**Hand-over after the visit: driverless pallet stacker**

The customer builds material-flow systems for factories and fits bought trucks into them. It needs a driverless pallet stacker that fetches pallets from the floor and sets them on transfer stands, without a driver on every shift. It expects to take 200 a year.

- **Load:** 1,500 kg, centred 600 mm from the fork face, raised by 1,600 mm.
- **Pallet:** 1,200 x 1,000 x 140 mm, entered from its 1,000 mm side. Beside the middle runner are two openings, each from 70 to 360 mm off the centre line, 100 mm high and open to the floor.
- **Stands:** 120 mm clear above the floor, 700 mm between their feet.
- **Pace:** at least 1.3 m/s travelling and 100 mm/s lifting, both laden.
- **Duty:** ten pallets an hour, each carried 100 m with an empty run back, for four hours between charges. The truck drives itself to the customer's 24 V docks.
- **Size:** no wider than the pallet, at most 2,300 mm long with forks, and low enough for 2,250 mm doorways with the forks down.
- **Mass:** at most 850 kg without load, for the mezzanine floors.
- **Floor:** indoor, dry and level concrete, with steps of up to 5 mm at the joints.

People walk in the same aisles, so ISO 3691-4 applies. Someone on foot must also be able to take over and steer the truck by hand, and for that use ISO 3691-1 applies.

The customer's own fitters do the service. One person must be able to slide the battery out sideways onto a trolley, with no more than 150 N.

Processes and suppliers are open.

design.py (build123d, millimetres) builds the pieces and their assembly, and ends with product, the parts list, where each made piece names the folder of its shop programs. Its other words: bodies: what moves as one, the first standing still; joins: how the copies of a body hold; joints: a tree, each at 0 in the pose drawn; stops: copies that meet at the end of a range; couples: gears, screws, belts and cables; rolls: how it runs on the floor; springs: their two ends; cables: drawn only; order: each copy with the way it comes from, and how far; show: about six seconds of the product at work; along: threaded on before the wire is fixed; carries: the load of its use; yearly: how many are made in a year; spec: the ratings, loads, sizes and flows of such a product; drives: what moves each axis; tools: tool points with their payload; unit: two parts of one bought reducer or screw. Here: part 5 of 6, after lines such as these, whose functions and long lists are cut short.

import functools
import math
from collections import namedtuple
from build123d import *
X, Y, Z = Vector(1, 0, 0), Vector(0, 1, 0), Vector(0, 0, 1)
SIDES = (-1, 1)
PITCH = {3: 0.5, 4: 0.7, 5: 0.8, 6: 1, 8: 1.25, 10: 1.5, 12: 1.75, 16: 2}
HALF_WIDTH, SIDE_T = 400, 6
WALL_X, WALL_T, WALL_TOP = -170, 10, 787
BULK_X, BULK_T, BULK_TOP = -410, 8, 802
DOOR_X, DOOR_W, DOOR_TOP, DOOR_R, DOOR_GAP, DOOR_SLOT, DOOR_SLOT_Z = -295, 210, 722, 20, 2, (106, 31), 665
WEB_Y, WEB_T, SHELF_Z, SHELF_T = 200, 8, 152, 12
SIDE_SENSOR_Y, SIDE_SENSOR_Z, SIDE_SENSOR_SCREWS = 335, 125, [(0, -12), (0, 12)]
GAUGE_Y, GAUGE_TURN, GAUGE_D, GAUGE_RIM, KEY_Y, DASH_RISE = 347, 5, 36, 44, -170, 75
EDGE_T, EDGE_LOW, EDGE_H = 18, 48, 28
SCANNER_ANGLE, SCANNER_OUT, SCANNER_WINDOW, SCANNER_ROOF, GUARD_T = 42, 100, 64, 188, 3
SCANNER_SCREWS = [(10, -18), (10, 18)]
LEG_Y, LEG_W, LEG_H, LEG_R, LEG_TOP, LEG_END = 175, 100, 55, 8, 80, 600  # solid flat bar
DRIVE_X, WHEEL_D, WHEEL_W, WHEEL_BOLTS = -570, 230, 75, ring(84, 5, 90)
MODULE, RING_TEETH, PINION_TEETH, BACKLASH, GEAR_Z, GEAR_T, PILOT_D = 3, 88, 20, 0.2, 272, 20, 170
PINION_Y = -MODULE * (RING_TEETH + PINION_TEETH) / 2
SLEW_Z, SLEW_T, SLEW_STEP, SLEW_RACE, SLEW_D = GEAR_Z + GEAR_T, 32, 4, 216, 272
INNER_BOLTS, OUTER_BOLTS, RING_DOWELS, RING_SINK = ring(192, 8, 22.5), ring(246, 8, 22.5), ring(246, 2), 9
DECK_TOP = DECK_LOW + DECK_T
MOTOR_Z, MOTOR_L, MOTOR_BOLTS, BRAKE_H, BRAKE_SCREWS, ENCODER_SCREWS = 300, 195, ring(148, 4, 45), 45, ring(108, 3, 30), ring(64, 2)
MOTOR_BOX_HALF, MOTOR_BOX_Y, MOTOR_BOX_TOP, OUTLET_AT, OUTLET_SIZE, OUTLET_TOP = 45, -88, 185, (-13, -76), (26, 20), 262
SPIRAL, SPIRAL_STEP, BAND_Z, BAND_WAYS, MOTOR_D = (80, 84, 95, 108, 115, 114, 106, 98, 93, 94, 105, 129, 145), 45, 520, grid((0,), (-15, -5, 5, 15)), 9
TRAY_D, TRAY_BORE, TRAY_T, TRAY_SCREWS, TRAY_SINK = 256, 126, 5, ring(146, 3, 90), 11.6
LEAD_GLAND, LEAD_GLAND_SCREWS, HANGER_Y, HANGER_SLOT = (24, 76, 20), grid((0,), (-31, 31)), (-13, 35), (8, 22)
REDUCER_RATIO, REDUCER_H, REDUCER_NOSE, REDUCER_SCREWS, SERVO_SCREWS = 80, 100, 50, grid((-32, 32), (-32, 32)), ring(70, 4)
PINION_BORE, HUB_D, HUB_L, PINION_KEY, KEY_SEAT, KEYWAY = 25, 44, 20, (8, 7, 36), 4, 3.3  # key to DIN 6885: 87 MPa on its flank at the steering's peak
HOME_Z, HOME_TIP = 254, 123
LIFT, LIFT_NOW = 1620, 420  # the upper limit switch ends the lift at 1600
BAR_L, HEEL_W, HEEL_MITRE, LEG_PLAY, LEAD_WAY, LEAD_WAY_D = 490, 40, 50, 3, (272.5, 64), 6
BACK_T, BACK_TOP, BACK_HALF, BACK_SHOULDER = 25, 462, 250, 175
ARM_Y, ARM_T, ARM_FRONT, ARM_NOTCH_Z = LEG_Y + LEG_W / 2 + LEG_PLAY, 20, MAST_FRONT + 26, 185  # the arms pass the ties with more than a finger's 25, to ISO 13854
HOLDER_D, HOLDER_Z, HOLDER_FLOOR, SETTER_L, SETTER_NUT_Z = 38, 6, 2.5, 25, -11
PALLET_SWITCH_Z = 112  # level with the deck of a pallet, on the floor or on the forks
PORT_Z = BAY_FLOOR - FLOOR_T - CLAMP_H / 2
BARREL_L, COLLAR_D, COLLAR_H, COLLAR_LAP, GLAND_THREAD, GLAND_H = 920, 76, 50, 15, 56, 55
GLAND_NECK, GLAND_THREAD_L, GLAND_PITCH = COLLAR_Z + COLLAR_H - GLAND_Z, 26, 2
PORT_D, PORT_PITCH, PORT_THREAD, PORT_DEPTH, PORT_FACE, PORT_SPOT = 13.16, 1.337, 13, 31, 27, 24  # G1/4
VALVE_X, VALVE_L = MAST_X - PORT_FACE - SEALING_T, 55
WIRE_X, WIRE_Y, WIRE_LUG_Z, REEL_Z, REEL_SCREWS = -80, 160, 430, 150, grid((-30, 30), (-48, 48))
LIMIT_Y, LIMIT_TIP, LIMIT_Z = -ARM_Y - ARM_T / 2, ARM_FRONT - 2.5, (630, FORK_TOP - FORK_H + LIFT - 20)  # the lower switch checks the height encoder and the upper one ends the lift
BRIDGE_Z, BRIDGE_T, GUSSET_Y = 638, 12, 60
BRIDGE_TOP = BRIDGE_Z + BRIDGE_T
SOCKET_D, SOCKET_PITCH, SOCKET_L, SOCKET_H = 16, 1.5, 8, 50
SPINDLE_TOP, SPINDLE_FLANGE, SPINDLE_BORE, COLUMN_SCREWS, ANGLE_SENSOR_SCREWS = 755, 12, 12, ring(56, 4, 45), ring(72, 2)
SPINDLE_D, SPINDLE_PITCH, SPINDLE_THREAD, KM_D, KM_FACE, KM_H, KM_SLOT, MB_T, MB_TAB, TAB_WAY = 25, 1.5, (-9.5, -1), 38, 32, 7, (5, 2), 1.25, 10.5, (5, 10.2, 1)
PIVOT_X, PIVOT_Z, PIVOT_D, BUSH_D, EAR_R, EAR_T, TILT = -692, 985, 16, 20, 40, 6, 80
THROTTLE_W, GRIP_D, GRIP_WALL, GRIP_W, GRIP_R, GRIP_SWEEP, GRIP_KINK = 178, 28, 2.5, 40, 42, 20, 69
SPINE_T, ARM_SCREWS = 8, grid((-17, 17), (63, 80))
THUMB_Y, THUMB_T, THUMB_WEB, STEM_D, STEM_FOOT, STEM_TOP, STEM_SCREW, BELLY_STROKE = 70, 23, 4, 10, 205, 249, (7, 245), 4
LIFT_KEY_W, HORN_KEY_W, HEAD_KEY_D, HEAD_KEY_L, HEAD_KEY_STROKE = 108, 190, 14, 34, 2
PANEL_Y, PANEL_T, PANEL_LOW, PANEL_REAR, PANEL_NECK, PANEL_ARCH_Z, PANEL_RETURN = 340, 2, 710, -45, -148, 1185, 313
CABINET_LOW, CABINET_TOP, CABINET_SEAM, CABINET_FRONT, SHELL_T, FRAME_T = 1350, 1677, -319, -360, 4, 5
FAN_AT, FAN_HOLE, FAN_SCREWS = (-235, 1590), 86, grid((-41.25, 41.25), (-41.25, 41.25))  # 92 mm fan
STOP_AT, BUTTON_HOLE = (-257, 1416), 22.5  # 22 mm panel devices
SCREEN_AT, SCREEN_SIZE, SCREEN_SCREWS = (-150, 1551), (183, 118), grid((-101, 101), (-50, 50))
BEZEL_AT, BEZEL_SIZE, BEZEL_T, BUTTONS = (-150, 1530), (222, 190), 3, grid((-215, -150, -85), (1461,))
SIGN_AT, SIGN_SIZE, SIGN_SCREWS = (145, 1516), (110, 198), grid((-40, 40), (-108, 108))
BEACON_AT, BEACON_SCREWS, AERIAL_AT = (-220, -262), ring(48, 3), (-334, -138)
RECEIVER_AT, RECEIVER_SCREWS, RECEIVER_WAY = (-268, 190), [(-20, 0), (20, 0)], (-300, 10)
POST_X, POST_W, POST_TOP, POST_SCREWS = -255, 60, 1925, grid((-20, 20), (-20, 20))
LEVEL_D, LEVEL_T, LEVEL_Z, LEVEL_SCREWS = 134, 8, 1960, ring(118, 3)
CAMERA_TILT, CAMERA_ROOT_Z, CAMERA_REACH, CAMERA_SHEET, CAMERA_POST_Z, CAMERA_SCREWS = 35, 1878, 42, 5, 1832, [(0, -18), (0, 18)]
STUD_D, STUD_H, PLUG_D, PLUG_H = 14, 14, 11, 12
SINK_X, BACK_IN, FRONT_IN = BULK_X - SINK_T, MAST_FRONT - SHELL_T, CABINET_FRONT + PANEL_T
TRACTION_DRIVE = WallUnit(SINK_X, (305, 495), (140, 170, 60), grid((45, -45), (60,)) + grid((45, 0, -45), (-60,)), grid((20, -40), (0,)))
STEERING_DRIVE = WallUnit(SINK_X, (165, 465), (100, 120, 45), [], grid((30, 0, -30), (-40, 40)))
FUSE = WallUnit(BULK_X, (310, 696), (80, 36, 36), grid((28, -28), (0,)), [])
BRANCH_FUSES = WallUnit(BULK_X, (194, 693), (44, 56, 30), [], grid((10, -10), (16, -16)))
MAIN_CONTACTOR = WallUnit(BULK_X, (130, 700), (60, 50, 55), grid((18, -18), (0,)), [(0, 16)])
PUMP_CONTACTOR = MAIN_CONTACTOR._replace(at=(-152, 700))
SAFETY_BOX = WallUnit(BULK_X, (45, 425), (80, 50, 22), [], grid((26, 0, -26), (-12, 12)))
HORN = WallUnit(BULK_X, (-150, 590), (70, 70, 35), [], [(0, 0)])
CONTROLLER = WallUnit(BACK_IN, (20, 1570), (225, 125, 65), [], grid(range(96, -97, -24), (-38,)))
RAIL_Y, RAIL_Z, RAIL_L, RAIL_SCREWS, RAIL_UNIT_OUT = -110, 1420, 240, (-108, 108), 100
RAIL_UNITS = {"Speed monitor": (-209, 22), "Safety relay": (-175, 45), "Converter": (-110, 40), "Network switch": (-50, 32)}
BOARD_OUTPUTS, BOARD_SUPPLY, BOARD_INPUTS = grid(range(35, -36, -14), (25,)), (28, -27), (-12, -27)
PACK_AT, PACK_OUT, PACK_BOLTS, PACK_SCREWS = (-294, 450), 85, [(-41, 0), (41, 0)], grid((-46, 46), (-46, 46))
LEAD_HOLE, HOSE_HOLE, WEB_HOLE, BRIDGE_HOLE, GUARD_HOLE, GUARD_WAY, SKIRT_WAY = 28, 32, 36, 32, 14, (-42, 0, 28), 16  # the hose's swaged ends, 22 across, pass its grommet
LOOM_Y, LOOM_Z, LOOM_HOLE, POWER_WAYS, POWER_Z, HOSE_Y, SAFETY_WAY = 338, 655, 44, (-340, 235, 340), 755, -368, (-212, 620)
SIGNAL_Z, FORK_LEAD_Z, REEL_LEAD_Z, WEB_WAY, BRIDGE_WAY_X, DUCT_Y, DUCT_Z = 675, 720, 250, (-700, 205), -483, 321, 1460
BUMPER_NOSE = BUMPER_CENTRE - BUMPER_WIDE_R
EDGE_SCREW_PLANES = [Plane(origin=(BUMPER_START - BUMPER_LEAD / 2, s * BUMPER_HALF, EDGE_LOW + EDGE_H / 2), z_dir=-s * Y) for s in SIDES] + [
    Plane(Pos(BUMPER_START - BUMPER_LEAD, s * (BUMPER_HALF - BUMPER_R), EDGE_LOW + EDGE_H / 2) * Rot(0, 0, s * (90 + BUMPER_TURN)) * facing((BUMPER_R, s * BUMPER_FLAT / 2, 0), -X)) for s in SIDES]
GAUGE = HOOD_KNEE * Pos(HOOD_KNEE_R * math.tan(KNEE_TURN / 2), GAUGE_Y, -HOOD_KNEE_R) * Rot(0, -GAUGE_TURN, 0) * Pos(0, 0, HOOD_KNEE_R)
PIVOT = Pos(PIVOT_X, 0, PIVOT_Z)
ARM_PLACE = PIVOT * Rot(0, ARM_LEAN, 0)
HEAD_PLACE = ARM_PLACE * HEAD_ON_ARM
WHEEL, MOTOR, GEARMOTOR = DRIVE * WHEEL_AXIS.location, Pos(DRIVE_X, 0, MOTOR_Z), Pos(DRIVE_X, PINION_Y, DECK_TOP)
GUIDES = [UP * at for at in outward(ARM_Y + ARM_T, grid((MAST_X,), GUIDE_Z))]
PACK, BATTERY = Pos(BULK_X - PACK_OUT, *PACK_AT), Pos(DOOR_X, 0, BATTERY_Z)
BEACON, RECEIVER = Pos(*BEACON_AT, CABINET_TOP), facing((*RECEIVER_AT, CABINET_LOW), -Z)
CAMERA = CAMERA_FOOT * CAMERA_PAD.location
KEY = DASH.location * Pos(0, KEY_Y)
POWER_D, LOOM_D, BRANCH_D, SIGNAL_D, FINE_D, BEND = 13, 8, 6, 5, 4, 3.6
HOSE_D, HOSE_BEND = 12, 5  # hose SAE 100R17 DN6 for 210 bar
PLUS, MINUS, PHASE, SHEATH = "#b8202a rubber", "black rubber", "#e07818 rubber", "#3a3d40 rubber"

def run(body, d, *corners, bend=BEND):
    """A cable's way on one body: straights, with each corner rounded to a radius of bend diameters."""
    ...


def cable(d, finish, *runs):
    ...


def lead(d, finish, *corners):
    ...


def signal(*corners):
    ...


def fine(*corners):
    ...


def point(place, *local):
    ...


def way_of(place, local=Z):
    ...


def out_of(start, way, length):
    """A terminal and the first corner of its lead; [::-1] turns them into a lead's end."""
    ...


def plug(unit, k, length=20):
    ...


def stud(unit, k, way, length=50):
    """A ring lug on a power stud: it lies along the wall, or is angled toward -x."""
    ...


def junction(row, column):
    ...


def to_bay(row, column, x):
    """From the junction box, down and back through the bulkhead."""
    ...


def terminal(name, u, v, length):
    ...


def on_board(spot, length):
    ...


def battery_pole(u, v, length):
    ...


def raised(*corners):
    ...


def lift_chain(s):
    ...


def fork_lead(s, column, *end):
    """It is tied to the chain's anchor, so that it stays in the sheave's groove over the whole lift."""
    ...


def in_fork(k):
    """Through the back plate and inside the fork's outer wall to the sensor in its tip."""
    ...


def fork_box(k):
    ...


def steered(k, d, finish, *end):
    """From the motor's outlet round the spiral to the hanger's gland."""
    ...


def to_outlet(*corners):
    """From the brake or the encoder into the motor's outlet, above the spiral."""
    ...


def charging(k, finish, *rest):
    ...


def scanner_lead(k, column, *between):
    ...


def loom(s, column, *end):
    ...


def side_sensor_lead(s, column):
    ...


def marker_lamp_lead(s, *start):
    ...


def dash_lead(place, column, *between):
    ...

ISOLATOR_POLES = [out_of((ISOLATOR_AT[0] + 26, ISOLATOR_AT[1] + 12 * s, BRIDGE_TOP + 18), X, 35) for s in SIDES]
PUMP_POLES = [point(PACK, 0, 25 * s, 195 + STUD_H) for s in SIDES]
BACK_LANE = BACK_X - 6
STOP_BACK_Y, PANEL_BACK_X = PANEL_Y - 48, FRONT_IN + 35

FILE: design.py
# Rail B, 24 V 250 A: battery, 320 A plug, main fuse, isolator, main contactor, 50 mm2. The plus contact goes to the battery's charge port, 16 mm2, and is dead until the dock is found.
#   Traction drive: motor 85 A, 245 A for seconds (three phases, 16 mm2, drag-chain cable), through the spiral. Pump contactor: pump motor 150 A.
#   While the pump runs the truck only creeps, with 50 A: 235 A with steering and control.
#   Steering drive, through a 30 A branch fuse, 6 mm2: servo 25 A at peak (2.5 mm2) and its absolute encoder.
# Rail C, 24 V 10 A: from behind the isolator, which so cuts everything, through a 10 A branch fuse and the key switch to the junction box, and back to the traction drive's minus stud.
#   From there: coil and mirror contact of each contactor (four cores), lowering valve (shut when dead), horn, gauge, CAN to both drives, battery, tiller head, angle sensor and draw-wire encoder, both scanners, safety edge,
#   side, pallet and tip sensors, lower limit switch, and the two looms up the mast.
# Rail E, 24 V 6 A: the isolated converter in the cabinet, for controller, screen, buttons, upper limit switch, network switch (aerial, lidar, camera) and lamp board (marker lamps,
#   beacon, light panel, fans).
# Stop circuit, two channels, category 3 for the PL d of ISO 3691-4: stop buttons, radio receiver, safety edge and scanners hold in the safety relay.
#   First channel, by the near loom and the junction box: the coils of both contactors and the lowering valve. The mirror contacts come back the same way; a welded one bars the reset.
#   Second channel, by the safety loom and the safety box: safe torque off of both drives, and both poles of the brake (1.3 A), which no drive can hold open.
#   The same box and loom bring the traction encoder, the servo encoder's second output and the home switch, which checks it at the ring, to the speed monitor;
#   the box passes the traction encoder on to its drive.
#   The relay picks the scanners' field by the monitor's speed and steering angle, and a short one at creep speed for docking. With the key at manual it mutes the scanners and the tiller drives.
CABLES = [
    lift_chain(-1), lift_chain(1),
    cable(1, "steel", [["chassis", (WIRE_X, WIRE_Y, REEL_Z + 39), (0, 0, 1)], ["carriage", (WIRE_X, WIRE_Y, LIFT_NOW + WIRE_LUG_Z + WEB_T), (0, 0, 1)]]),
    cable(HOSE_D, MINUS, run("chassis", HOSE_D, point(PACK, -5, HOSE_Y - PACK_AT[0], 0), (DOOR_X, HOSE_Y, PACK_AT[1]), (DOOR_X, HOSE_Y, PORT_Z), (DOOR_X, 0, PORT_Z), (VALVE_X - VALVE_L, 0, PORT_Z), bend=HOSE_BEND)),

    lead(POWER_D, PLUS, *battery_pole(12, 24, 109), (-320, POWER_WAYS[2], POWER_Z), *stud(FUSE, 1, Z, 52)[::-1]),
    lead(POWER_D, PLUS, *stud(FUSE, 0, -X, 60), *ISOLATOR_POLES[1][::-1]),
    lead(POWER_D, PLUS, *ISOLATOR_POLES[0], *stud(MAIN_CONTACTOR, 1, -X)[::-1]),
    lead(POWER_D, PLUS, *stud(MAIN_CONTACTOR, 0, -Z, 81), *stud(TRACTION_DRIVE, 0, Z)[::-1]),
    lead(POWER_D, PLUS, stud(MAIN_CONTACTOR, 0, -X)[0], (-514, 80, 700), (-514, -102, 700), stud(PUMP_CONTACTOR, 1, -X)[0]),
    lead(POWER_D, PLUS, *stud(PUMP_CONTACTOR, 0, -Y, 27), *out_of(PUMP_POLES[1] + (Y * STUD_D - Z * STUD_H) / 2, Y, 27)[::-1]),
    lead(POWER_D, MINUS, *out_of(PUMP_POLES[0], Z, 98), (DOOR_X, POWER_WAYS[0], POWER_Z), *battery_pole(0, -26, 109)[::-1]),
    lead(POWER_D, MINUS, *battery_pole(-14, 6, 109), (-455, POWER_WAYS[1], POWER_Z), (-450, POWER_WAYS[1], 628), *stud(TRACTION_DRIVE, 1, Z, 60)[::-1]),
    charging(1, PLUS, (-670, 310, 380), (-620, 338, 600), (-470, 354, POWER_Z - 6), (-330, 354, POWER_Z - 6), (DOOR_X - 16, 260, 730), *battery_pole(-16, 28, 50)[::-1]),
    charging(0, MINUS, (-660, 335, 380), (-605, 370, 520), *stud(TRACTION_DRIVE, 1, -X, 50)[::-1]),
    *[steered(1 + k, MOTOR_D, PHASE, *stud(TRACTION_DRIVE, 2 + k, -X, 115)[::-1]) for k in range(3)],
    steered(0, LOOM_D, SHEATH, (DRIVE_X - 72, SPIRAL[-1], 440), (-525, SPIRAL[-1], 440), *plug(SAFETY_BOX, 5, 34)[::-1]),
    to_outlet((-20, -45, MOTOR_L + BRAKE_H), (-20, -45, OUTLET_TOP - 6)), to_outlet((-9, -24, MOTOR_L + BRAKE_H + 12)),
    lead(BRANCH_D, PLUS, *stud(TRACTION_DRIVE, 0, -Y, 40), (-498, 208, 600), *plug(BRANCH_FUSES, 3, 44)[::-1]),
    lead(BRANCH_D, PLUS, *plug(BRANCH_FUSES, 1, 46), *plug(STEERING_DRIVE, 5, 25)[::-1]),
    lead(BRANCH_D, MINUS, *stud(TRACTION_DRIVE, 1, -Y, 20), (-505, 290, 535), (-522, 165, 554), *plug(STEERING_DRIVE, 3, 47)[::-1]),
    *[lead(d, SHEATH, *plug(STEERING_DRIVE, k, 32), (-505, 135 + 15 * k, low), (-440, 80, low), (-440, -110, low), (x, PINION_Y, low + 50), (x, PINION_Y, DECK_TOP + REDUCER_H + z), point(GEARMOTOR, r, 0, REDUCER_H + z))
      for d, k, low, x, r, z in ((LOOM_D, 0, 364, -495, 29, 87), (SIGNAL_D, 2, 376, -478, 26, 117))],

    signal((DRIVE_X, HOME_TIP + 100, HOME_Z), (DRIVE_X, 250, HOME_Z), (DRIVE_X, 250, 375), (-545, 140, 375), (-480, 45, 380), *plug(SAFETY_BOX, 0, 30)[::-1]),
    signal(*out_of(point(GEARMOTOR, 0, -26, REDUCER_H + 117), -Y, 22), (-463, -202, DECK_TOP + REDUCER_H + 117), (-463, -202, 445), *plug(SAFETY_BOX, 1, 19)[::-1]),
    signal(*plug(SAFETY_BOX, 2, 26), (-490, 75, 398), (-530, 150, 395), *plug(STEERING_DRIVE, 4, 45)[::-1]),
    signal(*plug(SAFETY_BOX, 4, 28), (-550, 165, 415), *plug(TRACTION_DRIVE, 0, 50)[::-1]),
    lead(BRANCH_D, SHEATH, *plug(SAFETY_BOX, 3, 30), (-464, 30, 478), (-430, -20, 478), (-436, SAFETY_WAY[0], 478), (-436, *SAFETY_WAY), (-370, *SAFETY_WAY), (-270, -290, 630), (-245, -DUCT_Y - 7, LOOM_Z + 12),
         (-137, -DUCT_Y - 7, LOOM_Z + 12), (-137, -DUCT_Y - 5, DUCT_Z), (-230, -DUCT_Y - 5, DUCT_Z), (-292, -262, 1438), *terminal("Speed monitor", 0, 10, 26)[::-1]),
    fine(*terminal("Speed monitor", 0, -28, 17), *terminal("Safety relay", 0, -28, 17)[::-1]),

    lead(SIGNAL_D, PLUS, stud(MAIN_CONTACTOR, 1, Y)[0], *plug(BRANCH_FUSES, 0, 19)[::-1]),
    lead(SIGNAL_D, PLUS, *plug(BRANCH_FUSES, 2, 32), (-484, 204, 747), (-484, 110, 738), *junction(0, 7)[::-1]),
    lead(SIGNAL_D, MINUS, *stud(TRACTION_DRIVE, 1, Y, 25), (-480, 375, 600), (-530, 300, 596), (-506, 118, 600), (-504, 88, 655), (-508, 20, 684), *junction(2, 3)[::-1]),
    signal(*junction(2, 7), *plug(MAIN_CONTACTOR, 0, 19)[::-1]),
    signal(*junction(2, 0), *plug(PUMP_CONTACTOR, 0, 19)[::-1]),
    signal(*junction(2, 6), (-497, 45, 724), (-500, 132, 720), (-492, 140, 612), (-515, 200, 606), (-515, 335, 590), *plug(TRACTION_DRIVE, 1, 27)[::-1]),
    signal(*junction(2, 5), (-497, 27, 715), (-492, 95, 690), (-490, 100, 600), (-495, 135, 560), *plug(STEERING_DRIVE, 1, 22)[::-1]),
    fine(*junction(2, 2), (-497, -27, 715), (-490, -100, 660), *plug(HORN, 0, 25)[::-1]),
    dash_lead(KEY, 1, (-492, -110, 722)), dash_lead(GAUGE, 4, (-505, 20, 735), (-505, 120, 732), (-500, 290, 728)),
    signal(*junction(1, 0), (-483, -63, 685), (-500, -205, 640), (-635, -240, 600), *out_of(point(PACK, -105, 0, 0), -X, 30)[::-1]),
    scanner_lead(0, 1, (-630, -200, 615), (-510, -110, 672)),
    scanner_lead(1, 6, (-600, 300, 600), (-560, 190, 620), (-510, 110, 660)),
    signal((BUMPER_NOSE, 0, EDGE_LOW + EDGE_H / 2), (-735, 0, EDGE_LOW + EDGE_H / 2), (-735, 0, 115), (WEB_WAY[0] + 9, 150, WEB_WAY[1]), (WEB_WAY[0] + 9, 245, WEB_WAY[1]), (-680, 250, 340), (-690, 300, 400),
           (-620, 300, 615), (-545, 185, 632), (-500, 110, 660), (-483, 63, 685), *junction(1, 7)[::-1]),
    signal((DRIVE_X + 26, 0, BRIDGE_Z - 14), (BRIDGE_WAY_X, -9, BRIDGE_Z - 14), *junction(1, 3)[::-1]),
    cable(SIGNAL_D, SHEATH, run("chassis", SIGNAL_D, *junction(1, 4), (BRIDGE_WAY_X, 9, 596), (DRIVE_X, 0, 596), (DRIVE_X, 0, BRIDGE_Z)),
          run("column", SIGNAL_D, (DRIVE_X, 0, SPINDLE_TOP - 20), (DRIVE_X, 0, SPINDLE_TOP - SOCKET_L))),
    cable(SIGNAL_D, SHEATH, run("column", SIGNAL_D, (DRIVE_X, 0, SPINDLE_TOP + SOCKET_H), (DRIVE_X, 0, 830), (DRIVE_X - 18, 14, 900), (DRIVE_X - 18, 14, PIVOT_Z - 27), (DRIVE_X - 50, 14, PIVOT_Z - 27)),
          run("tiller", SIGNAL_D, point(PIVOT, -10, 14, -32), point(PIVOT, -31, 14, -32), point(PIVOT, -31, 14, -2), point(HEAD_PLACE, 16, 0, -20), point(HEAD_PLACE, 21, 0, GRIP_W),
              point(HEAD_PLACE, 6, 0, 80), point(HEAD_PLACE, 6, 0, LIFT_KEY_W - 11))),  # it passes under the pivot, and so goes slack as the tiller comes down
    signal(*to_bay(0, 3, -350), (DOOR_X + 18, 60, 700), *battery_pole(18, -8, 54)[::-1]),
    signal(*to_bay(0, 1, -360), *out_of((LIMIT_TIP - 50, LIMIT_Y, LIMIT_Z[0]), -X, 63)[::-1]),
    signal(*to_bay(0, 4, -360), (-184, WIRE_Y, 640), (-184, WIRE_Y, REEL_LEAD_Z), (-140, WIRE_Y, REEL_LEAD_Z), (-140, WIRE_Y, REEL_Z + 39)),
    side_sensor_lead(-1, 0), side_sensor_lead(1, 6),
    fork_lead(-1, 2, (BACK_LANE, fork_box(0)[1], ARM_NOTCH_Z + 4), fork_box(0)),
    cable(FINE_D, SHEATH, run("carriage", FINE_D, *raised(fork_box(1), (BACK_LANE, fork_box(1)[1], ARM_NOTCH_Z - 4), (BACK_LANE, -200, ARM_NOTCH_Z - 4), (-32, -135, 215), (-32, -32, 215), (-36, -32, PALLET_SWITCH_Z),
                                                          (-36, -6, PALLET_SWITCH_Z)))),
    cable(FINE_D, SHEATH, run("carriage", FINE_D, *raised(fork_box(2), *in_fork(0)))),
    fork_lead(1, 5, (BACK_LANE, LEAD_WAY[0], ARM_NOTCH_Z + 4), *in_fork(1)),

    loom(-1, 2, (-230, -DUCT_Y - 4, DUCT_Z + 15), (-300, -250, 1455), (-296, -200, 1445), *terminal("Safety relay", 12, 22, 31)[::-1]),
    loom(1, 5, (-270, DUCT_Y + 4, DUCT_Z + 15), *plug(CONTROLLER, 8, 32)[::-1]),
    signal(*terminal("Safety relay", 14, -22, 20), *terminal("Converter", -12, -22, 20)[::-1]),
    signal(*terminal("Converter", -10, 22, 22), *plug(CONTROLLER, 0, 45)[::-1]),
    fine(*terminal("Converter", 10, 0, 18), *terminal("Network switch", -8, 0, 18)[::-1]),
    signal(*terminal("Converter", 10, -22, 30), *on_board(BOARD_SUPPLY, 119)[::-1]),
    fine(*terminal("Network switch", -8, 22, 18), *plug(CONTROLLER, 2, 41)[::-1]),
    fine(*terminal("Safety relay", 14, 5, 36), *plug(CONTROLLER, 1, 56)[::-1]),
    fine(*plug(CONTROLLER, 7, 50), *on_board(BOARD_INPUTS, 116)[::-1]),
    signal(*plug(CONTROLLER, 3, 50), *out_of((PANEL_BACK_X, SCREEN_AT[0] + 80, SCREEN_AT[1]), X, 25)[::-1]),
    fine(*plug(CONTROLLER, 4, 60), *out_of((PANEL_BACK_X, *BUTTONS[2]), X, 18)[::-1]),
    *[fine(*out_of((PANEL_BACK_X, y + 5, z), X, 16), *out_of((PANEL_BACK_X, next_y - 5, z), X, 16)[::-1]) for (y, z), (next_y, _) in zip(BUTTONS, BUTTONS[1:])],
    fine(*plug(CONTROLLER, 5, 30), *out_of((LIMIT_TIP - 50, LIMIT_Y, LIMIT_Z[1]), -X, 85)[::-1]),
    fine(*terminal("Safety relay", -14, 0, 27), *out_of((STOP_AT[0], -STOP_BACK_Y, STOP_AT[1]), Y, 20)[::-1]),
    fine(*terminal("Safety relay", -14, -22, 40), (-308, 200, 1380), *out_of((STOP_AT[0], STOP_BACK_Y, STOP_AT[1]), -Y, 30)[::-1]),
    fine(*terminal("Safety relay", 0, -10, 52), (*RECEIVER_WAY, RAIL_Z - 20), (*RECEIVER_WAY, 1290), (-316, 110, 1215), (-316, RECEIVER_AT[1], 1215), *out_of(point(RECEIVER, -30, 0, 15), -X, 18)[::-1]),
    fine(*terminal("Network switch", 8, 22, 50), (-313, -20, 1640), *out_of((*AERIAL_AT, CABINET_TOP - 10), -Z, 25)[::-1]),
    signal(*terminal("Network switch", 8, 0, 30), (-293, 10, 1560), (POST_X + 4, 4, 1630), (POST_X + 4, 4, LEVEL_Z - 10), (POST_X + 10, 88, LEVEL_Z - 10), (POST_X + 10, 88, LEVEL_Z + 27),
           (POST_X + 6, 51, LEVEL_Z + 27)),
    signal(*terminal("Network switch", 8, -22, 22), (-285, -10, 1560), (POST_X - 4, -3, 1630), (POST_X - 4, 0, CAMERA_POST_Z - 40), (POST_X - 60, 0, CAMERA_POST_Z - 40),
           *out_of(point(CAMERA, -26, 0, 20), way_of(CAMERA, -X), 22)[::-1]),
    marker_lamp_lead(-1, *on_board(BOARD_OUTPUTS[0], 30), (-205, 40, 1480), (-205, -230, 1482), (-230, -270, DUCT_Z - 15)),
    marker_lamp_lead(1, *on_board(BOARD_OUTPUTS[5], 56)),
    fine(*on_board(BOARD_OUTPUTS[1], 100), (-274, 109, 1650), (BEACON_AT[0], -200, 1650), (*BEACON_AT, 1650), (*BEACON_AT, CABINET_TOP)),
    fine(*on_board(BOARD_OUTPUTS[2], 107), (-281, 123, 1642), (-275, -280, 1642), (-275, -280, FAN_AT[1]), (-279, FRAME_T + PANEL_T + 25 - PANEL_Y, FAN_AT[1])),
    fine(*on_board(BOARD_OUTPUTS[3], 105), (-279, 137, FAN_AT[1]), (-279, PANEL_Y - FRAME_T - PANEL_T - 25, FAN_AT[1])),
    fine(*on_board(BOARD_OUTPUTS[4], 120), *out_of((FRONT_IN + 20, *SIGN_AT), X, 30)[::-1]),
]


# The product

GREY, DARK, BLUE, ZINC = "#b2b4ae paint", "#2b3034 paint", "#2f86dc", "zinc steel"
BLACK, AMBER, RED, ALU = "#1c1e20 plastic", "#f08a12 plastic", "#c2202c plastic", "aluminium"
S235, S355, DC01, C45, AL = "mild steel S235", "structural steel S355", "steel DC01", "steel C45", "aluminium 6061-T6"
GEARBOX = "helical-bevel drive gearbox 24:1, wheel load 1000 kg, with taper roller bearings and lip seals"
REDUCER, SLEWING = "planetary reducer 80:1, 80 frame, 120 N m, taper roller bearings for 4 kN on the shaft, with a clamp hub", "four-point slewing ring bearing 170 x 272 x 36, sealed"
TRACTION_MOTOR, SERVO = "AC traction motor 24 V 1.5 kW 3000 rpm 85 A", "servo motor 24 V 200 W 3000 rpm with multi-turn absolute safety encoder, two outputs"
BRAKE, POWER_PACK = "spring-applied brake 24 V 30 W 16 N m", "hydraulic power pack 24 V 3 kW, gear pump 2.7 cm3, check, relief 210 bar and proportional lowering valves"
CASTER, HEAD_SWITCH = "swivel caster housing 400 kg with a sprung trailing arm, for a wheel 115 x 55", "tiller switch module 24 V CAN, with self-centring throttle, tilt sensor, and sprung lift, lower, horn and belly keys"
LOAD_ROLLER, COMBINED_ROLLER = "load roller 80 x 70 for two 6204, polyurethane cast and bonded on a steel core", "adjustable combined mast roller 80 x 34, 45 kN, sealed, straight tread with relieved edges, held by a circlip on its weld-on hub, with a screw-set side thrust roller"
SCANNER, LIDAR_UNIT = "2D laser scanner 270 deg with switched fields, 24 V 4 W", "16-line navigation lidar 24 V 8 W"
BEACON_UNIT, LAMP, CONTACTS = "LED beacon with buzzer 24 V 5 W", "amber LED marker lamp 24 V 2 W", "charging contact block 2 pole 100 A"
ENCODER, ANGLE_SENSOR = "magnetic incremental safety encoder 24 V, two separate channels of 1024 pulses, clamp hub 16", "absolute hollow-shaft angle sensor 24 V, clamp hub 18"
LIFT_BEARING, ISOLATOR = "sealed double-row ball bearing 3206-2RS 30 x 62 x 23.8", "emergency battery isolator switch 250 A"


def made(material, finish, *names, **more):
    return {name: {"folder": name.lower().replace(" ", "_"), "material": material, "finish": finish, **more} for name in names}


def bought(what, finish, grams, material="steel", *threads, **more):
    return {"bought": what, "finish": finish, "material": material, "grams": grams, **({"threads": sum(threads, [])} if threads else {}), **more}


def thread(d, points, depth, plane=Plane.XY, male=False, pitch=None):
    ends = lambda u, v, w: tuple(plane.from_local_coords((u, v, w)))
    return [{"male": male, "d": d, "pitch": pitch or PITCH[d], "from": ends(u, v, 0), "to": ends(u, v, depth)} for u, v in points]


def axial(d, pitch, z0, z1, male=True):
    return thread(d, [(0, 0)], z1 - z0, Plane.XY.offset(z0), male, pitch)


GROMMETS = {"Loom": (LOOM_HOLE, WALL_T), "Lead": (LEAD_HOLE, WALL_T), "Power": (LOOM_HOLE, BULK_T), "Hose": (HOSE_HOLE, BULK_T), "Web": (WEB_HOLE, WEB_T), "Bridge": (BRIDGE_HOLE, BRIDGE_T),
            "Safety": (LEAD_HOLE, BULK_T), "Skirt": (SKIRT_WAY, SIDE_T), "Guard": (GUARD_HOLE, GUARD_T), "Floor": (GUARD_HOLE, SHELL_T)}

STANDARD = {  # every screw goes in with medium thread locker, which is not listed as a join
    "ISO4762 M3x10": ["Stem screw", "Board screw"], "ISO4762 M4x8": ["Side sensor screw", "Controller screw"], "ISO4762 M4x16": ["Charger screw"],
    "ISO4762 M4x12": ["Encoder screw", "Angle sensor screw", "Receiver screw", "Beacon screw", "Camera screw"], "ISO4762 M4x14": ["Scanner screw"], "ISO4762 M4x28": ["Box screw"], "ISO4762 M4x20": ["Spine screw"], "ISO4762 M4x50": ["Head screw"],
    "ISO4762 M5x8": ["Drive screw"], "ISO4762 M5x10": ["Unit screw", "Edge screw", "Cover screw"], "ISO4762 M5x12": ["Reel screw", "Isolator screw", "Bracket screw"], "ISO4762 M5x16": ["Servo screw"],
    "ISO4762 M5x20": ["Lead gland screw"], "ISO4026 M12x25": ["Thrust screw"], "ISO4035 M12": ["Thrust nut"],
    "ISO4762 M6x12": ["Plate screw"], "ISO4762 M6x16": ["Post foot screw"], "ISO4762 M6x20": ["Reducer screw", "Column screw", "Post head screw"], "ISO4762 M6x30": ["Clamp screw"],
    "ISO4762 M6x55": ["Brake screw"], "ISO4762 M6x70": ["Pack screw"], "ISO4762 M8x16": ["Housing screw", "Cabinet screw"], "ISO4762 M8x20": ["Battery screw"], "ISO4762 M8x25": ["Motor screw"],
    "ISO4762 M8x55": ["Ring screw"], "ISO4762 M8x80": ["Steering lug screw"], "ISO4762 M10x25": ["Caster bolt"], "ISO7089 M8": ["Battery washer"], "ISO7380 M8x12": ["Arm screw"],
    "ISO4762 M10x20": ["Sheave screw", "Cylinder screw", "Pinion screw"], "ISO4762 M10x35": ["Deck screw"], "ISO4762 M12x20": ["End stop"], "ISO4762 M12x40": ["Piston screw"], "ISO4762 M12x55": ["Crosshead screw"],
    "ISO4762 M12x90": ["Caster axle"], "ISO10642 M5x12": ["Slide screw", "Tray screw"], "ISO10642 M6x16": ["Door screw"],
    "ISO7380 M4x6": ["Rail screw"], "ISO7380 M4x10": ["Light panel screw"], "ISO7380 M4x12": ["Screen screw", "Butterfly screw"], "ISO7380 M4x25": ["Fan screw", "Lamp screw"],
    "ISO7380 M5x8": ["Wing screw", "Lug screw", "Front screw", "Panel screw"], "ISO7380 M5x10": ["Lid screw"],
    "ISO4017 M6x50": ["Level screw"], "ISO4017 M10x25": ["Pack bolt"], "ISO4017 M10x30": ["Wheel bolt"], "ISO4017 M12x30": ["Mast bolt"], "ISO7089 M12": ["Mast washer"],
    "ISO4032 M4": ["Lamp nut"], "ISO4032 M6": ["Bumper nut", "Level nut"], "ISO4032 M16": ["Anchor nut"], "ISO4035 M8": ["Aerial nut", "Pole nut"], "ISO4035 M12x1": ["Sensor nut"], "ISO7040 M12": ["Caster nut"],
    "ISO2338 8x26": ["Swivel stop"], "ISO2338 8x24": ["Ring dowel"], "ISO2338 8x18": ["Swivel pin"], "ISO2338 8x12": ["Door pin"], "ISO2338 8x100": ["Strut pin"], "ISO2338 10x20": ["Mast dowel"],
    "DIN6799 12": ["Pivot clip"], "DIN6799 9": ["Stop clip"], "INSERT M4x8": ["Head insert"], "STUD M6x20": ["Bumper stud"], "STANDOFF M3x12": ["Standoff"],
    "BEARING 6204": ["Roller bearing inner", "Roller bearing outer"], "BEARING 6205": ["Spindle bearing inner", "Spindle bearing outer"],
}

PIECES = {
    **made(S235, GREY, "Bulkhead", "Side plate", "Skirt", "Battery floor", "Caster shelf", "Drive deck", "Bridge", "Gusset", "Hood tab", "Lid lug", "Wing lug",
           "Wall rib", "Battery hook", "Battery guide", "Lead hanger", "Charger box", "Bumper lug", "Battery door", "Door foot", "Bumper deck", "Bumper band", "Scanner guard"),
    **made(S355, GREY, "Rear wall", "Door side plate", "Door frame", "Sill web", "Leg", "Leg cheek", "Cylinder seat", "Seat rib", "Bogie link"),
    **made(C45, DARK, "Near upright", "Far upright"),
    **made(S355, DARK, "Top tie", "Middle tie", "Tie rib", "Roller arm", "Fork", "Heel bar", "Heel doubler", "Fork nose", "Chain lug", "Wire lug", "Barrel"),
    **made(S355, DARK, "Back plate", threads=thread(12, [(0, PALLET_SWITCH_Z)], BACK_T, pitch=1)),
    **made(S235, DARK, "Column", "Column foot", "Tiller ear", "Tiller arm", "Tiller spine", "Handlebar"),
    **made(S235, GREY, "Deck web", threads=thread(12, [(DRIVE_X, HOME_Z)], WEB_T, pitch=1)),
    **made(S235, DARK, "Mast lug", folder="lid_lug"),
    **made(S355, DARK, "Cylinder base", threads=thread(PORT_D, [(0, PORT_Z - LEG_TOP)], PORT_THREAD, Plane.YZ.offset(-PORT_FACE), pitch=PORT_PITCH)),
    **made(S355, DARK, "Cylinder collar", threads=axial(GLAND_THREAD, GLAND_PITCH, COLLAR_LAP, COLLAR_H, False)),
    **made("ductile iron", "blackened steel", "Gland", threads=axial(GLAND_THREAD, GLAND_PITCH, GLAND_NECK - GLAND_THREAD_L, GLAND_NECK - 4)),
    **made("ductile iron", "steel", "Piston"),
    **made("hardened shaft steel", "chrome", "Piston rod"),
    **made(C45, "blackened steel", "Crosshead", "Sheave", "Ring gear", "Bogie pin", "Roller axle", "Roller spacer", "Tiller stop"),
    **made(C45, "blackened steel", "Tiller spindle", threads=axial(SPINDLE_D, SPINDLE_PITCH, *SPINDLE_THREAD) + thread(SOCKET_D, [(0, 0)], -SOCKET_L - 2.5, Plane.XY.offset(SPINDLE_TOP - BRIDGE_TOP), pitch=SOCKET_PITCH)),
    **made(C45, ZINC, "Pivot pin"),
    **made(S235, ZINC, "End washer", "Caster shim", "Steering lug"),
    **made("spring steel", "steel", "Caster spring"),
    **made("acetal (POM)", "#e8e8e0 plastic", "Battery slide"),
    **made("alloy steel 42CrMo4", "blackened steel", "Steering pinion"),
    **made("phosphor bronze", "bronze", "Pivot bush"),
    **made(DC01, GREY, "Near wing", "Far wing", "Near panel", "Far panel"),
    **made(S235, GREY, "Cabinet shell", "Cabinet frame"),
    **made(DC01, BLUE + " paint", "Cabinet front", "Column cover"),
    **made("ABS", BLUE + " plastic", "Hood", "Lid"),
    **made(AL, ALU, "Tiller housing", "Drive plate", "Post plate", "Level plate", "Lead tray"),
    **made("aluminium 6063-T6", ALU, "Lidar post"),
    **made("aluminium 5052-H32", ALU, "Camera bracket"),
    **made("acrylic", BLACK, "Bezel"),
    **made("PA6-GF30", "#2b3034 plastic", "Head front", "Head back"),
    **made("PA12", "#ee7a2a plastic", "Near butterfly", "Far butterfly"),
    **made("PA12", RED, "Belly button"),
    **made("FR4", "green", "Lamp board"),
    **made("alloy steel 42CrMo4", "blackened steel", "Crank pin"),  # quenched and tempered bar
    **{name: {"bought": what} for what, names in STANDARD.items() for name in names},
    "Roller core": bought(LOAD_ROLLER, "steel", 720),
    "Roller tyre": bought(LOAD_ROLLER, "#8a3c1c rubber", 190, "polyurethane rubber"),
    "Link bush": bought("wrapped steel-backed PTFE bush 20 x 23 x 12", "steel", 9),
    "Roller stub": bought(COMBINED_ROLLER, "steel", 560, "steel", axial(12, PITCH[12], SETTER_NUT_Z, HOLDER_FLOOR, False)),
    "Roller clip": bought(COMBINED_ROLLER, "blackened steel", 12),
    "Thrust holder": bought(COMBINED_ROLLER, "steel", 180),
    "Mast roller": bought(COMBINED_ROLLER, "steel", 630),
    "Thrust roller": bought(COMBINED_ROLLER, "steel", 85),
    "Door magnet": bought("bar pot magnet 13 x 20 h6, 60 N", ZINC, 20),
    "Lead gland": bought("split cable entry frame with strain-relief inserts for four leads of 8 to 9, and two M5 bushes", BLACK, 45, "PA6", thread(5, LEAD_GLAND_SCREWS, LEAD_GLAND[2])),
    **{name + " grommet": bought(f"rubber grommet for a hole of {hole} in {t} plate", "black rubber", round(hole * t / 30 + 1), "rubber EPDM") for name, (hole, t) in GROMMETS.items()},
    "Column cap": bought("ribbed end plug for tube 90 x 3", "#2b3034 rubber", 45, "rubber EPDM"),
    "Axle spring pin": bought("spring pin ISO 8752 5 x 40", "blackened steel", 4),
    "Bogie spring pin": bought("spring pin ISO 8752 5 x 40", "blackened steel", 4),
    "Caster head": bought(CASTER, ZINC, 2300),
    "Caster fork": bought(CASTER, "#9aa08c paint", 1050),
    "Caster arm": bought(CASTER, "#9aa08c paint", 750),
    "Caster wheel": bought("polyurethane wheel 115 x 55 on ball bearings, bore 12", "#8a3c1c rubber", 1600, "polyurethane on iron"),
    "Gearbox case": bought(GEARBOX, DARK, 16000, "cast iron", thread(8, INNER_BOLTS, -16, Plane.XY.offset(GEAR_Z)), thread(8, MOTOR_BOLTS, -18, Plane.XY.offset(MOTOR_Z))),
    "Gearbox pinion": bought(GEARBOX, "steel", 130),
    "Gearbox lay shaft": bought(GEARBOX, "steel", 1200),
    "Gearbox output": bought(GEARBOX, "steel", 4500, "steel", thread(10, WHEEL_BOLTS, 20, Plane.XY.offset(22))),
    "Drive wheel": bought("polyurethane drive wheel 230 x 75 on an iron hub", "#8a3c1c rubber", 7500, "polyurethane on iron"),
    "Slewing ring inner": bought(SLEWING, "steel", 3400),
    "Slewing ring outer": bought(SLEWING, "steel", 5000, "steel", thread(10, OUTER_BOLTS, -22, Plane.XY.offset(SLEW_STEP + SLEW_T))),
    "Traction motor": bought(TRACTION_MOTOR, DARK, 12000, "steel", thread(6, BRAKE_SCREWS, -14, Plane.XY.offset(MOTOR_L)), thread(5, TRAY_SCREWS, -12, Plane.XY.offset(MOTOR_L))),
    "Traction rotor": bought(TRACTION_MOTOR, "steel", 4600),
    "Brake": bought(BRAKE, ZINC, 2800, "steel", thread(4, ENCODER_SCREWS, -10, Plane.XY.offset(BRAKE_H))),
    "Brake disc": bought(BRAKE, "steel", 300),
    "Traction encoder": bought(ENCODER, BLACK, 100, "aluminium"),
    "Encoder ring": bought(ENCODER, "steel", 20),
    "Reducer case": bought(REDUCER, "blackened steel", 2300, "steel", thread(5, SERVO_SCREWS, -12, Plane.XY.offset(REDUCER_H))),
    "Reducer carrier": bought(REDUCER, "steel", 1300, "steel", axial(10, 1.5, GEAR_Z - HUB_L - DECK_TOP + 0.5, GEAR_Z - HUB_L - DECK_TOP + 22.5, False)),
    "Reducer sun": bought(REDUCER, "steel", 60),
    "Steering motor": bought(SERVO, BLACK, 950, "aluminium"),
    "Steering rotor": bought(SERVO, "steel", 350),
    "Pinion key": bought("parallel key DIN 6885 A 8 x 7 x 36", "steel", 15),
    "Pinion washer": bought("large washer ISO 7093 10.5 x 30 x 2.5", ZINC, 12),
    "Home switch": bought("inductive switch M12 x 100, 24 V, range 4 mm", "chrome", 50, "brass", axial(12, 1, -100, 0)),
    "Limit switch": bought("flush inductive switch M12 x 50, 24 V, range 4 mm", "chrome", 30, "brass", axial(12, 1, -50, 0)),
    "Tip sensor": bought("photoelectric distance sensor M12 x 50, 24 V", BLACK, 30, "brass", axial(12, 1, -50, 0)),
    "Lift bearing inner": bought(LIFT_BEARING, "steel", 100),
    "Lift bearing outer": bought(LIFT_BEARING, "steel", 190),
    "Pallet switch": bought("photoelectric pallet sensor M12 x 50 with a side lead, 24 V, range 30 mm", BLACK, 30, "brass", axial(12, 1, -50, 0)),
    "Fork box": bought("sensor splitter box 24 V, two ways", ALU, 60, "aluminium"),
    "Pallet": bought("plastic pallet 1200 x 1000 with three runners", "#2a7fb4 plastic", 15000, "HDPE", prop=True),
    "Wiper": bought("rod wiper seal 35 x 45 x 7", "black rubber", 8, "rubber NBR"),
    "Piston seal": bought("piston seal 50 x 42 x 8, U-ring of polyurethane 93 Shore A, 400 bar", "#2a66b0 rubber", 6, "polyurethane rubber"),
    "Backup ring": bought("split back-up ring 50 x 42 x 2, clips into its groove", "#e8e8e0 plastic", 2, "acetal (POM)", flexible=True),
    "Piston guide": bought("split guide ring 50 x 47 x 9.5, fabric and resin with PTFE, clips into its groove", "#4a8c8c plastic", 3, "phenolic laminate", flexible=True),
    "Rod guide": bought("split guide ring 35 x 38 x 9.5, fabric and resin with PTFE, clips into its groove", "#4a8c8c plastic", 2, "phenolic laminate", flexible=True),
    "Burst valve": bought("hose burst valve G1/4", ZINC, 110, "steel", axial(PORT_D, PORT_PITCH, -12, 0)),
    "Port washer": bought("copper sealing washer DIN 7603 A 13 x 18 x 1.5", "copper", 2, "copper"),
    "Piston washer": bought("copper sealing washer DIN 7603 A 12 x 18 x 1.5", "copper", 2, "copper"),
    "Hose clamp": bought("pipe clamp DIN 3015 for 12", "#2c7a4a plastic", 20, "PP"),
    "Chain anchor": bought("leaf chain anchor M16 for LH0844", "blackened steel", 210, "steel", axial(16, 2, -45, 25)),
    "Wire encoder": bought("draw-wire encoder 2 m, 24 V CAN", ALU, 700, "aluminium"),
    "Valve block": bought(POWER_PACK, ALU, 3500, "aluminium", thread(10, PACK_BOLTS, -22, Plane.YZ.offset(PACK_OUT))),
    "Pump motor": bought(POWER_PACK, DARK, 9500),
    "Oil tank": bought(POWER_PACK, "#e6e2d2 plastic", 3500, "HDPE", thread(6, PACK_SCREWS, 12, Plane.XY.offset(-37))),
    "Spindle nut": bought("slotted lock nut KM5 M25 x 1.5", "steel", 28, "steel", axial(SPINDLE_D, SPINDLE_PITCH, -KM_H, 0, False)),
    "Tab washer": bought("tab washer MB5", "steel", 3.5),
    "Angle sensor": bought(ANGLE_SENSOR, BLACK, 100, "aluminium"),
    "Angle sensor ring": bought(ANGLE_SENSOR, "steel", 25),
    "Tiller connector": bought("keyed M12 panel socket on M16 x 1.5, with its plug", BLACK, 40, "brass", axial(SOCKET_D, SOCKET_PITCH, -SOCKET_L, 0)),
    "Eye spacer": bought("spacer sleeve 8.2 x 12 x 35", BLACK, 2, "PA6"),
    "Gas spring": bought("gas spring 19/8, stroke 30, 700 N", "blackened steel", 130),
    "Head switch": bought(HEAD_SWITCH, BLACK, 220, "PA6-GF30"),
    "Head key": bought(HEAD_SWITCH, "#ee7a2a plastic", 6, "PA6"),
    "Belly plunger": bought(HEAD_SWITCH, "steel", 25, "steel", thread(3, [(0, STEM_SCREW[1] - STEM_FOOT)], -STEM_D, Plane.YZ.offset(STEM_D / 2))),
    "Throttle shaft": bought(HEAD_SWITCH, "steel", 60, "steel", *[thread(4, [(0, 0)], -s * 10, Plane.XZ.offset(s * (THUMB_Y - THUMB_WEB))) for s in SIDES]),
    "Traction drive": bought("AC motor controller 24 V 250 A CAN, with two-channel safe torque off", BLACK, 1700, "aluminium"),
    "Steering drive": bought("servo drive 24 V 30 A CAN, with two-channel safe torque off", BLACK, 600, "aluminium"),
    "Main fuse": bought("fuse 250 A in a holder", BLACK, 160, "PBT-GF30"),

    "Branch fuses": bought("fuse holder 24 V with blade fuses of 10 A and 30 A", BLACK, 70, "PBT-GF30"),
    "Main contactor": bought("contactor 24 V 250 A with a mirror contact", BLACK, 450, "PBT-GF30"),
    "Pump contactor": bought("contactor 24 V 250 A with a mirror contact", BLACK, 450, "PBT-GF30"),
    "Junction box": bought("signal junction box 24 V with keyed plugs", "#8c9094 plastic", 250, "PA6-GF30"),
    "Safety box": bought("junction box 24 V for the stop circuit, six keyed plugs", "#e8c020 plastic", 120, "PA6-GF30"),
    "Horn": bought("horn 24 V 10 W", BLACK, 250, "ABS"),
    "Isolator": bought(ISOLATOR, BLACK, 420, "PBT-GF30", axial(8, 1.25, 62, 72)),
    "Isolator knob": bought("mushroom knob M8", RED, 25, "ABS", axial(8, 1.25, 0, 12, False)),
    "Battery": bought("LiFePO4 battery 24 V 180 Ah in a steel case with a handle, with protection circuit, thermistors and a fused, switched charge port", DARK, 58000),
    "Battery plug": bought("keyed battery plug 320 A, three poles and CAN", RED, 200, "PC"),
    "Hood screw": bought("knurled thumb screw DIN 464 M6 x 10", "chrome", 35, "steel", axial(6, 1, -10, 0)),
    "Battery gauge": bought("battery gauge 36 mm 24 V", BLACK, 40, "ABS", axial(GAUGE_D, 1.5, -14, 0)),
    "Gauge nut": bought("ring nut M36 x 1.5", BLACK, 6, "PA6", axial(GAUGE_D, 1.5, 0, 6, False)),
    "Key switch": bought("key switch 22 mm 24 V 10 A: off, manual, automatic", "chrome", 60, "zinc", axial(22, 1.5, -14, 0)),
    "Side sensor": bought("photoelectric sensor 24 V", ALU, 60, "aluminium", thread(4, SIDE_SENSOR_SCREWS, 9)),
    "Safety edge": bought("safety switching edge 18 x 28 on its rail, two channels", "black rubber", 900, "aluminium and EPDM", *[thread(5, [(0, 0)], -9, plane) for plane in EDGE_SCREW_PLANES]),
    "Scanner base": bought(SCANNER, "#2a66b0 paint", 200, "aluminium", thread(4, SCANNER_SCREWS, 9)),
    "Scanner hood": bought(SCANNER, BLACK, 50, "PC"),
    "Charging block": bought(CONTACTS, "#18a04a plastic", 330, "PA6"),
    "Charging plate": bought(CONTACTS, "copper", 95, "copper", axial(8, 1.25, -29, 0)),
    "Fan": bought("fan 92 mm 24 V 3 W", BLACK, 100, "PBT-GF30", thread(4, FAN_SCREWS, 25)),
    "Fan guard": bought("fan guard 92 mm", BLACK, 25, "ABS"),
    "Stop button": bought("emergency stop button 22 mm, two break contacts 24 V", RED, 60, "PA6", axial(22, 1.5, -14, 0)),
    "Push button": bought("lit push button 22 mm 24 V", "chrome", 35, "stainless steel", axial(22, 1.5, -14, 0)),
    "Button nut": bought("panel nut M22 x 1.5", BLACK, 3, "PA6", axial(22, 1.5, 0, 5, False)),
    "Lamp base": bought(LAMP, "#4a3626 plastic", 50, "ABS"),
    "Lamp lens": bought(LAMP, AMBER, 60, "PC"),
    "Touch screen": bought("touch screen 8 inch 24 V 7 W", "#9aa4b4 plastic", 800, "glass and ABS", thread(4, SCREEN_SCREWS, -9)),
    "Light panel": bought("LED status panel 24 V 6 W", "#e8384a plastic", 350, "PC", thread(4, SIGN_SCREWS, -9)),
    "Aerial": bought("Wi-Fi stub aerial, bulkhead mount M8", "#8c9094 plastic", 25, "ABS", axial(8, 1.25, -10, 0)),
    "Robot controller": bought("mobile robot controller 24 V 40 W", BLACK, 1700, "aluminium"),
    "Rail": bought("top hat rail 35 x 7.5 x 240", ZINC, 80),
    "Safety relay": bought("programmable safety relay 24 V 6 A, with eight two-channel inputs, six two-channel outputs, feedback loop and field selection, rail clip", "#e8c020 plastic", 250, "PA6"),
    "Speed monitor": bought("safe speed and position monitor 24 V 3 W for two axes, rail clip", "#e8c020 plastic", 130, "PA6"),
    "Converter": bought("isolated DC converter 24 V to 24 V 150 W, rail clip", ALU, 500, "aluminium"),
    "Network switch": bought("network switch with Wi-Fi client 24 V 6 W, rail clip", BLACK, 350, "aluminium"),
    "Radio receiver": bought("remote stop receiver 24 V 2 W", BLACK, 180, "ABS", thread(4, RECEIVER_SCREWS, 9)),
    "Beacon base": bought(BEACON_UNIT, "#c8cac8 plastic", 120, "ABS", thread(4, BEACON_SCREWS, 9)),
    "Beacon lens": bought(BEACON_UNIT, AMBER, 70, "PC"),
    "Beacon buzzer": bought(BEACON_UNIT, "#c8cac8 plastic", 20, "ABS"),
    "Lidar base": bought(LIDAR_UNIT, ALU, 430, "aluminium", axial(6.35, 1.27, 0, 9, False)),
    "Lidar window": bought(LIDAR_UNIT, "#16302a plastic", 300, "PC"),
    "Lidar cap": bought(LIDAR_UNIT, ALU, 100, "aluminium"),
    "Lidar screw": bought("socket cap screw 1/4-20 x 5/8", "steel", 6, "steel", axial(6.35, 1.27, -16, 0)),
    "Depth camera": bought("depth camera 24 V 8 W", "#2a302e paint", 450, "aluminium", thread(4, CAMERA_SCREWS, 9)),
}


def each(name, last, first=1):
    return [f"{name}-{k}" for k in range(first, last + 1)]


def one(*names):
    return [f"{name}-1" for name in names]


def joined(how, copy, *others):
    return [[copy, other, how] for other in others]


def paired(how, these, those):
    """Joins each of these to its share of those."""
    share = len(those) // len(these)
    return [[these[k // share], other, how] for k, other in enumerate(those)]


def put(names, way=None, travel=40):
    step = {"put": [n if n[-1].isdigit() or n[0] == "@" else n + "-1" for n in ([names] if isinstance(names, str) else names)]}
    return {**step, "from": tuple(way), "travel": travel} if way else step


def put_by(names, *moves):
    return {**put(names), "path": moves}


def both(name, count, travel=40, way=1, first=0):
    """The near side's copies from -y, the far side's from +y; with way -1, from the inside."""
    return [put(each(name, first + count // 2, first + 1), -way * Y, travel), put(each(name, first + count, first + count // 2 + 1), way * Y, travel)]


def group(name, *steps):
    return {"group": name, "steps": list(steps)}


def hinge(name, on, moves, at, axis, **more):
    return {"name": name, "type": "hinge", "on": on, "moves": moves, "at": tuple(at.position), "axis": tuple(axis), **more}


def slide(name, on, moves, at, span, **more):
    return {"name": name, "type": "slide", "on": on, "moves": moves, "at": tuple(at.position), "axis": tuple(way_of(at)), "range": span, **more}


HEAD_U, HEAD_W, ARM_U = way_of(HEAD_PLACE, X), way_of(HEAD_PLACE), way_of(ARM_PLACE, X)
KEY_NAMES = ("lift key", "lower key", "horn key")

BODIES = {
    "chassis": one("Rear wall"),
    "drive unit": one("Gearbox case", "Ring gear", "Slewing ring inner", "Steering lug", "Traction motor", "Brake", "Traction encoder", "Lead tray") + each("Tray screw", 3) + each("Ring screw", 6) + each("Steering lug screw", 2)
    + each("Motor screw", 4) + each("Brake screw", 3) + each("Encoder screw", 2),
    "drive wheel": one("Drive wheel", "Gearbox output") + each("Wheel bolt", 5),
    "lay shaft": one("Gearbox lay shaft"),
    "traction rotor": one("Traction rotor", "Gearbox pinion", "Brake disc", "Encoder ring"),
    "steering pinion": one("Steering pinion", "Reducer carrier", "Pinion key", "Pinion washer", "Pinion screw"),
    "steering rotor": one("Steering rotor", "Reducer sun"),
    "carriage": one("Back plate", "Wire lug", "Pallet switch", "Fork box", "Pallet") + each("Sensor nut", 6, 4) + each("Chain anchor", 4, 3) + each("Anchor nut", 4, 3) + each("Anchor nut", 8, 7)
    + [copy for name in ("Roller arm", "Fork", "Heel bar", "Heel doubler", "Fork nose", "Chain lug", "Tip sensor", "Box screw", "End stop") for copy in each(name, 2)]
    + [copy for name in ("Roller stub", "Roller clip", "Thrust holder", "Thrust screw", "Thrust nut") for copy in each(name, len(GUIDES))],
    "ram": one("Piston", "Piston seal", "Backup ring", "Piston washer", "Piston screw", "Piston rod", "Crosshead", "Crosshead screw") + each("Piston guide", 2) + each("Lift bearing inner", 2) + each("End washer", 2) + each("Sheave screw", 2),
    "column": one("Tiller spindle", "Spindle nut", "Tab washer", "Swivel pin", "Column", "Column foot", "Column cap", "Strut pin", "Gas spring", "Pivot pin", "Pivot clip", "Angle sensor ring", "Tiller connector")
    + each("Spindle bearing inner", 2) + each("Column screw", 4) + each("Eye spacer", 4, 3) + each("Tiller ear", 2) + one("Tiller stop", "Stop clip"),
    "tiller": one("Tiller arm", "Crank pin", "Head front", "Head back", "Tiller spine", "Handlebar", "Head switch") + each("Arm screw", len(ARM_SCREWS)) + each("Pivot bush", 2) + each("Head insert", 4) + each("Spine screw", 2)
    + each("Head screw", 2) + each("Eye spacer", 2),
    "throttle": one("Throttle shaft", "Near butterfly", "Far butterfly") + each("Butterfly screw", 2),
    "belly button": one("Belly plunger", "Belly button", "Stem screw"),
    **{name: [f"Head key-{k}"] for k, name in enumerate(KEY_NAMES, 1)},
    **{f"{name.lower()} {k}": [f"{name}-{k}"] for name in ("Mast roller", "Thrust roller") for k in range(1, len(GUIDES) + 1)},
    **{f"sheave {k}": [f"Sheave-{k}", f"Lift bearing outer-{k}"] for k in (1, 2)},
    **{f"bogie {k}": [c for n in ("Bogie link", "Link bush", "Roller axle") for c in each(n, 2 * k, 2 * k - 1)]
       + [c for n in ("Roller bearing inner", "Roller spacer", "Axle spring pin") for c in each(n, 4 * k, 4 * k - 3)] for k in (1, 2)},
    **{f"load roller {k}": [f"Roller core-{k}", f"Roller tyre-{k}", *each("Roller bearing outer", 2 * k, 2 * k - 1)] for k in (1, 2, 3, 4)},
    **{f"caster {k}": [f"Caster fork-{k}", f"Caster spring-{k}"] for k in (1, 2)},
    **{f"caster arm {k}": [f"Caster arm-{k}", f"Caster axle-{k}", f"Caster nut-{k}"] for k in (1, 2)},
    **{f"caster wheel {k}": [f"Caster wheel-{k}"] for k in (1, 2)},
}

JOINS = [  # the welds are MAG fillets; the forks' heels are welded through, and the cabinet is stitched
    *joined("weld", "Rear wall-1", *one("Side plate", "Door side plate", "Battery floor", "Cylinder seat"), *each("Leg", 2), *each("Lid lug", 2), *each("Wing lug", 2)),
    *joined("weld", "Bulkhead-1", *one("Side plate", "Door side plate", "Battery floor", "Drive deck", "Bridge"), *each("Leg", 2), *each("Deck web", 2), *each("Caster shelf", 2), *each("Gusset", 2), *each("Hood tab", 2)),
    *joined("weld", "Wall rib-1", *one("Rear wall", "Side plate", "Door side plate")), *joined("weld", "Battery floor-1", *each("Battery hook", 2), *each("Battery guide", 2)),
    *joined("weld", "Door frame-1", *one("Door side plate", "Rear wall", "Bulkhead", "Battery floor")), *joined("weld", "Sill web-1", *one("Rear wall", "Bulkhead", "Battery floor")),
    *joined("weld", "Skirt-1", *one("Side plate", "Door side plate", "Charger box"), *each("Deck web", 2), *each("Bumper lug", 4)),
    *joined("weld", "Drive deck-1", *each("Deck web", 2)), *joined("weld", "Bridge-1", "Lead hanger-1", *each("Gusset", 2)),
    *paired("weld", each("Deck web", 2), each("Caster shelf", 2)), *paired("weld", one("Side plate", "Door side plate"), each("Caster shelf", 2)),
    *joined("weld", "Cylinder seat-1", "Seat rib-1", *each("Leg", 2)), *joined("weld", "Seat rib-1", *each("Leg", 2)), *paired("weld", each("Leg", 2), each("Leg cheek", 4)),
    *joined("weld", "Top tie-1", *one("Near upright", "Far upright")), *joined("weld", "Middle tie-1", *one("Near upright", "Far upright", "Tie rib")),
    *paired("weld", one("Near upright", "Far upright"), each("Mast lug", 8)),
    *joined("weld", "Back plate-1", "Wire lug-1", *each("Roller arm", 2), *each("Fork", 2), *each("Heel bar", 2), *each("Heel doubler", 2), *each("Chain lug", 2)),
    *[join for name in ("Heel bar", "Fork nose") for join in paired("weld", each("Fork", 2), each(name, 2))],
    *paired("weld", each("Roller arm", 2), each("Roller stub", len(GUIDES))), *paired("weld", each("Roller arm", 2), each("Heel doubler", 2)),
    *joined("weld", "Barrel-1", *one("Cylinder base", "Cylinder collar")), *joined("weld", "Column-1", "Column foot-1", *each("Tiller ear", 2)),
    *joined("weld", "Tiller spine-1", "Handlebar-1"), *joined("weld", "Battery door-1", "Door foot-1"), *joined("weld", "Bumper deck-1", "Bumper band-1"), *joined("weld", "Cabinet shell-1", *each("Cabinet frame", 2)),
    *paired("press", each("Bogie link", 4), each("Link bush", 4)), *paired("press", each("Roller core", 4), each("Roller bearing outer", 8)),
    *paired("press", each("Roller axle", 4), each("Roller bearing inner", 8)), *paired("press", each("Roller axle", 4), each("Axle spring pin", 8)), *paired("press", each("Bogie pin", 2), each("Bogie spring pin", 4)),
    *paired("press", each("Leg cheek", 4), each("Bogie spring pin", 4)), *paired("press", [f"Bogie link-{k}" for k in (1, 2, 1, 2, 3, 4, 3, 4)], each("Axle spring pin", 8)),
    *joined("press", "Traction rotor-1", *one("Gearbox pinion", "Brake disc")),  # on their keys; the disc floats on its splined hub
    *joined("clamp", "Traction rotor-1", "Encoder ring-1"), *joined("clamp", "Tiller spindle-1", "Angle sensor ring-1"),
    *joined("press", "Door foot-1", *each("Door pin", 2)), *joined("clamp", "Steering rotor-1", "Reducer sun-1"), *joined("press", "Rear wall-1", *each("Mast dowel", 2)),
    *joined("press", "Drive deck-1", *each("Ring dowel", 2)), *joined("glue", "Door frame-1", "Door magnet-1"), *paired("press", each("Sheave", 2), each("Lift bearing outer", 2)), *joined("press", "Gland-1", "Wiper-1"),
    *joined("press", "Tiller housing-1", *each("Spindle bearing outer", 2), *each("Swivel stop", 2)), *joined("press", "Tiller spindle-1", "Swivel pin-1", *each("Spindle bearing inner", 2)), *joined("press", "Column-1", "Column cap-1"),
    *joined("press", "Strut pin-1", *each("Tiller ear", 2)), *joined("press", "Tiller arm-1", "Crank pin-1", *each("Pivot bush", 2)),
    *joined("press", "Head front-1", *each("Head insert", 4)),  # knurled, and set hot
    *joined("press", "Bumper deck-1", *each("Bumper stud", 4)), *joined("press", "Cabinet shell-1", *each("Standoff", 4)),  # self-clinching
    *joined("press", "Battery-1", "Battery plug-1"),  # its sprung contacts hold it
    *joined("clamp", "Rail-1", *one(*RAIL_UNITS)),  # each hooks on from the front with a sprung latch
    *joined("snap", "Pivot pin-1", "Pivot clip-1"), *joined("snap", "Tiller stop-1", "Stop clip-1"), *joined("rests", "Pallet-1", *each("Fork", 2)),
]
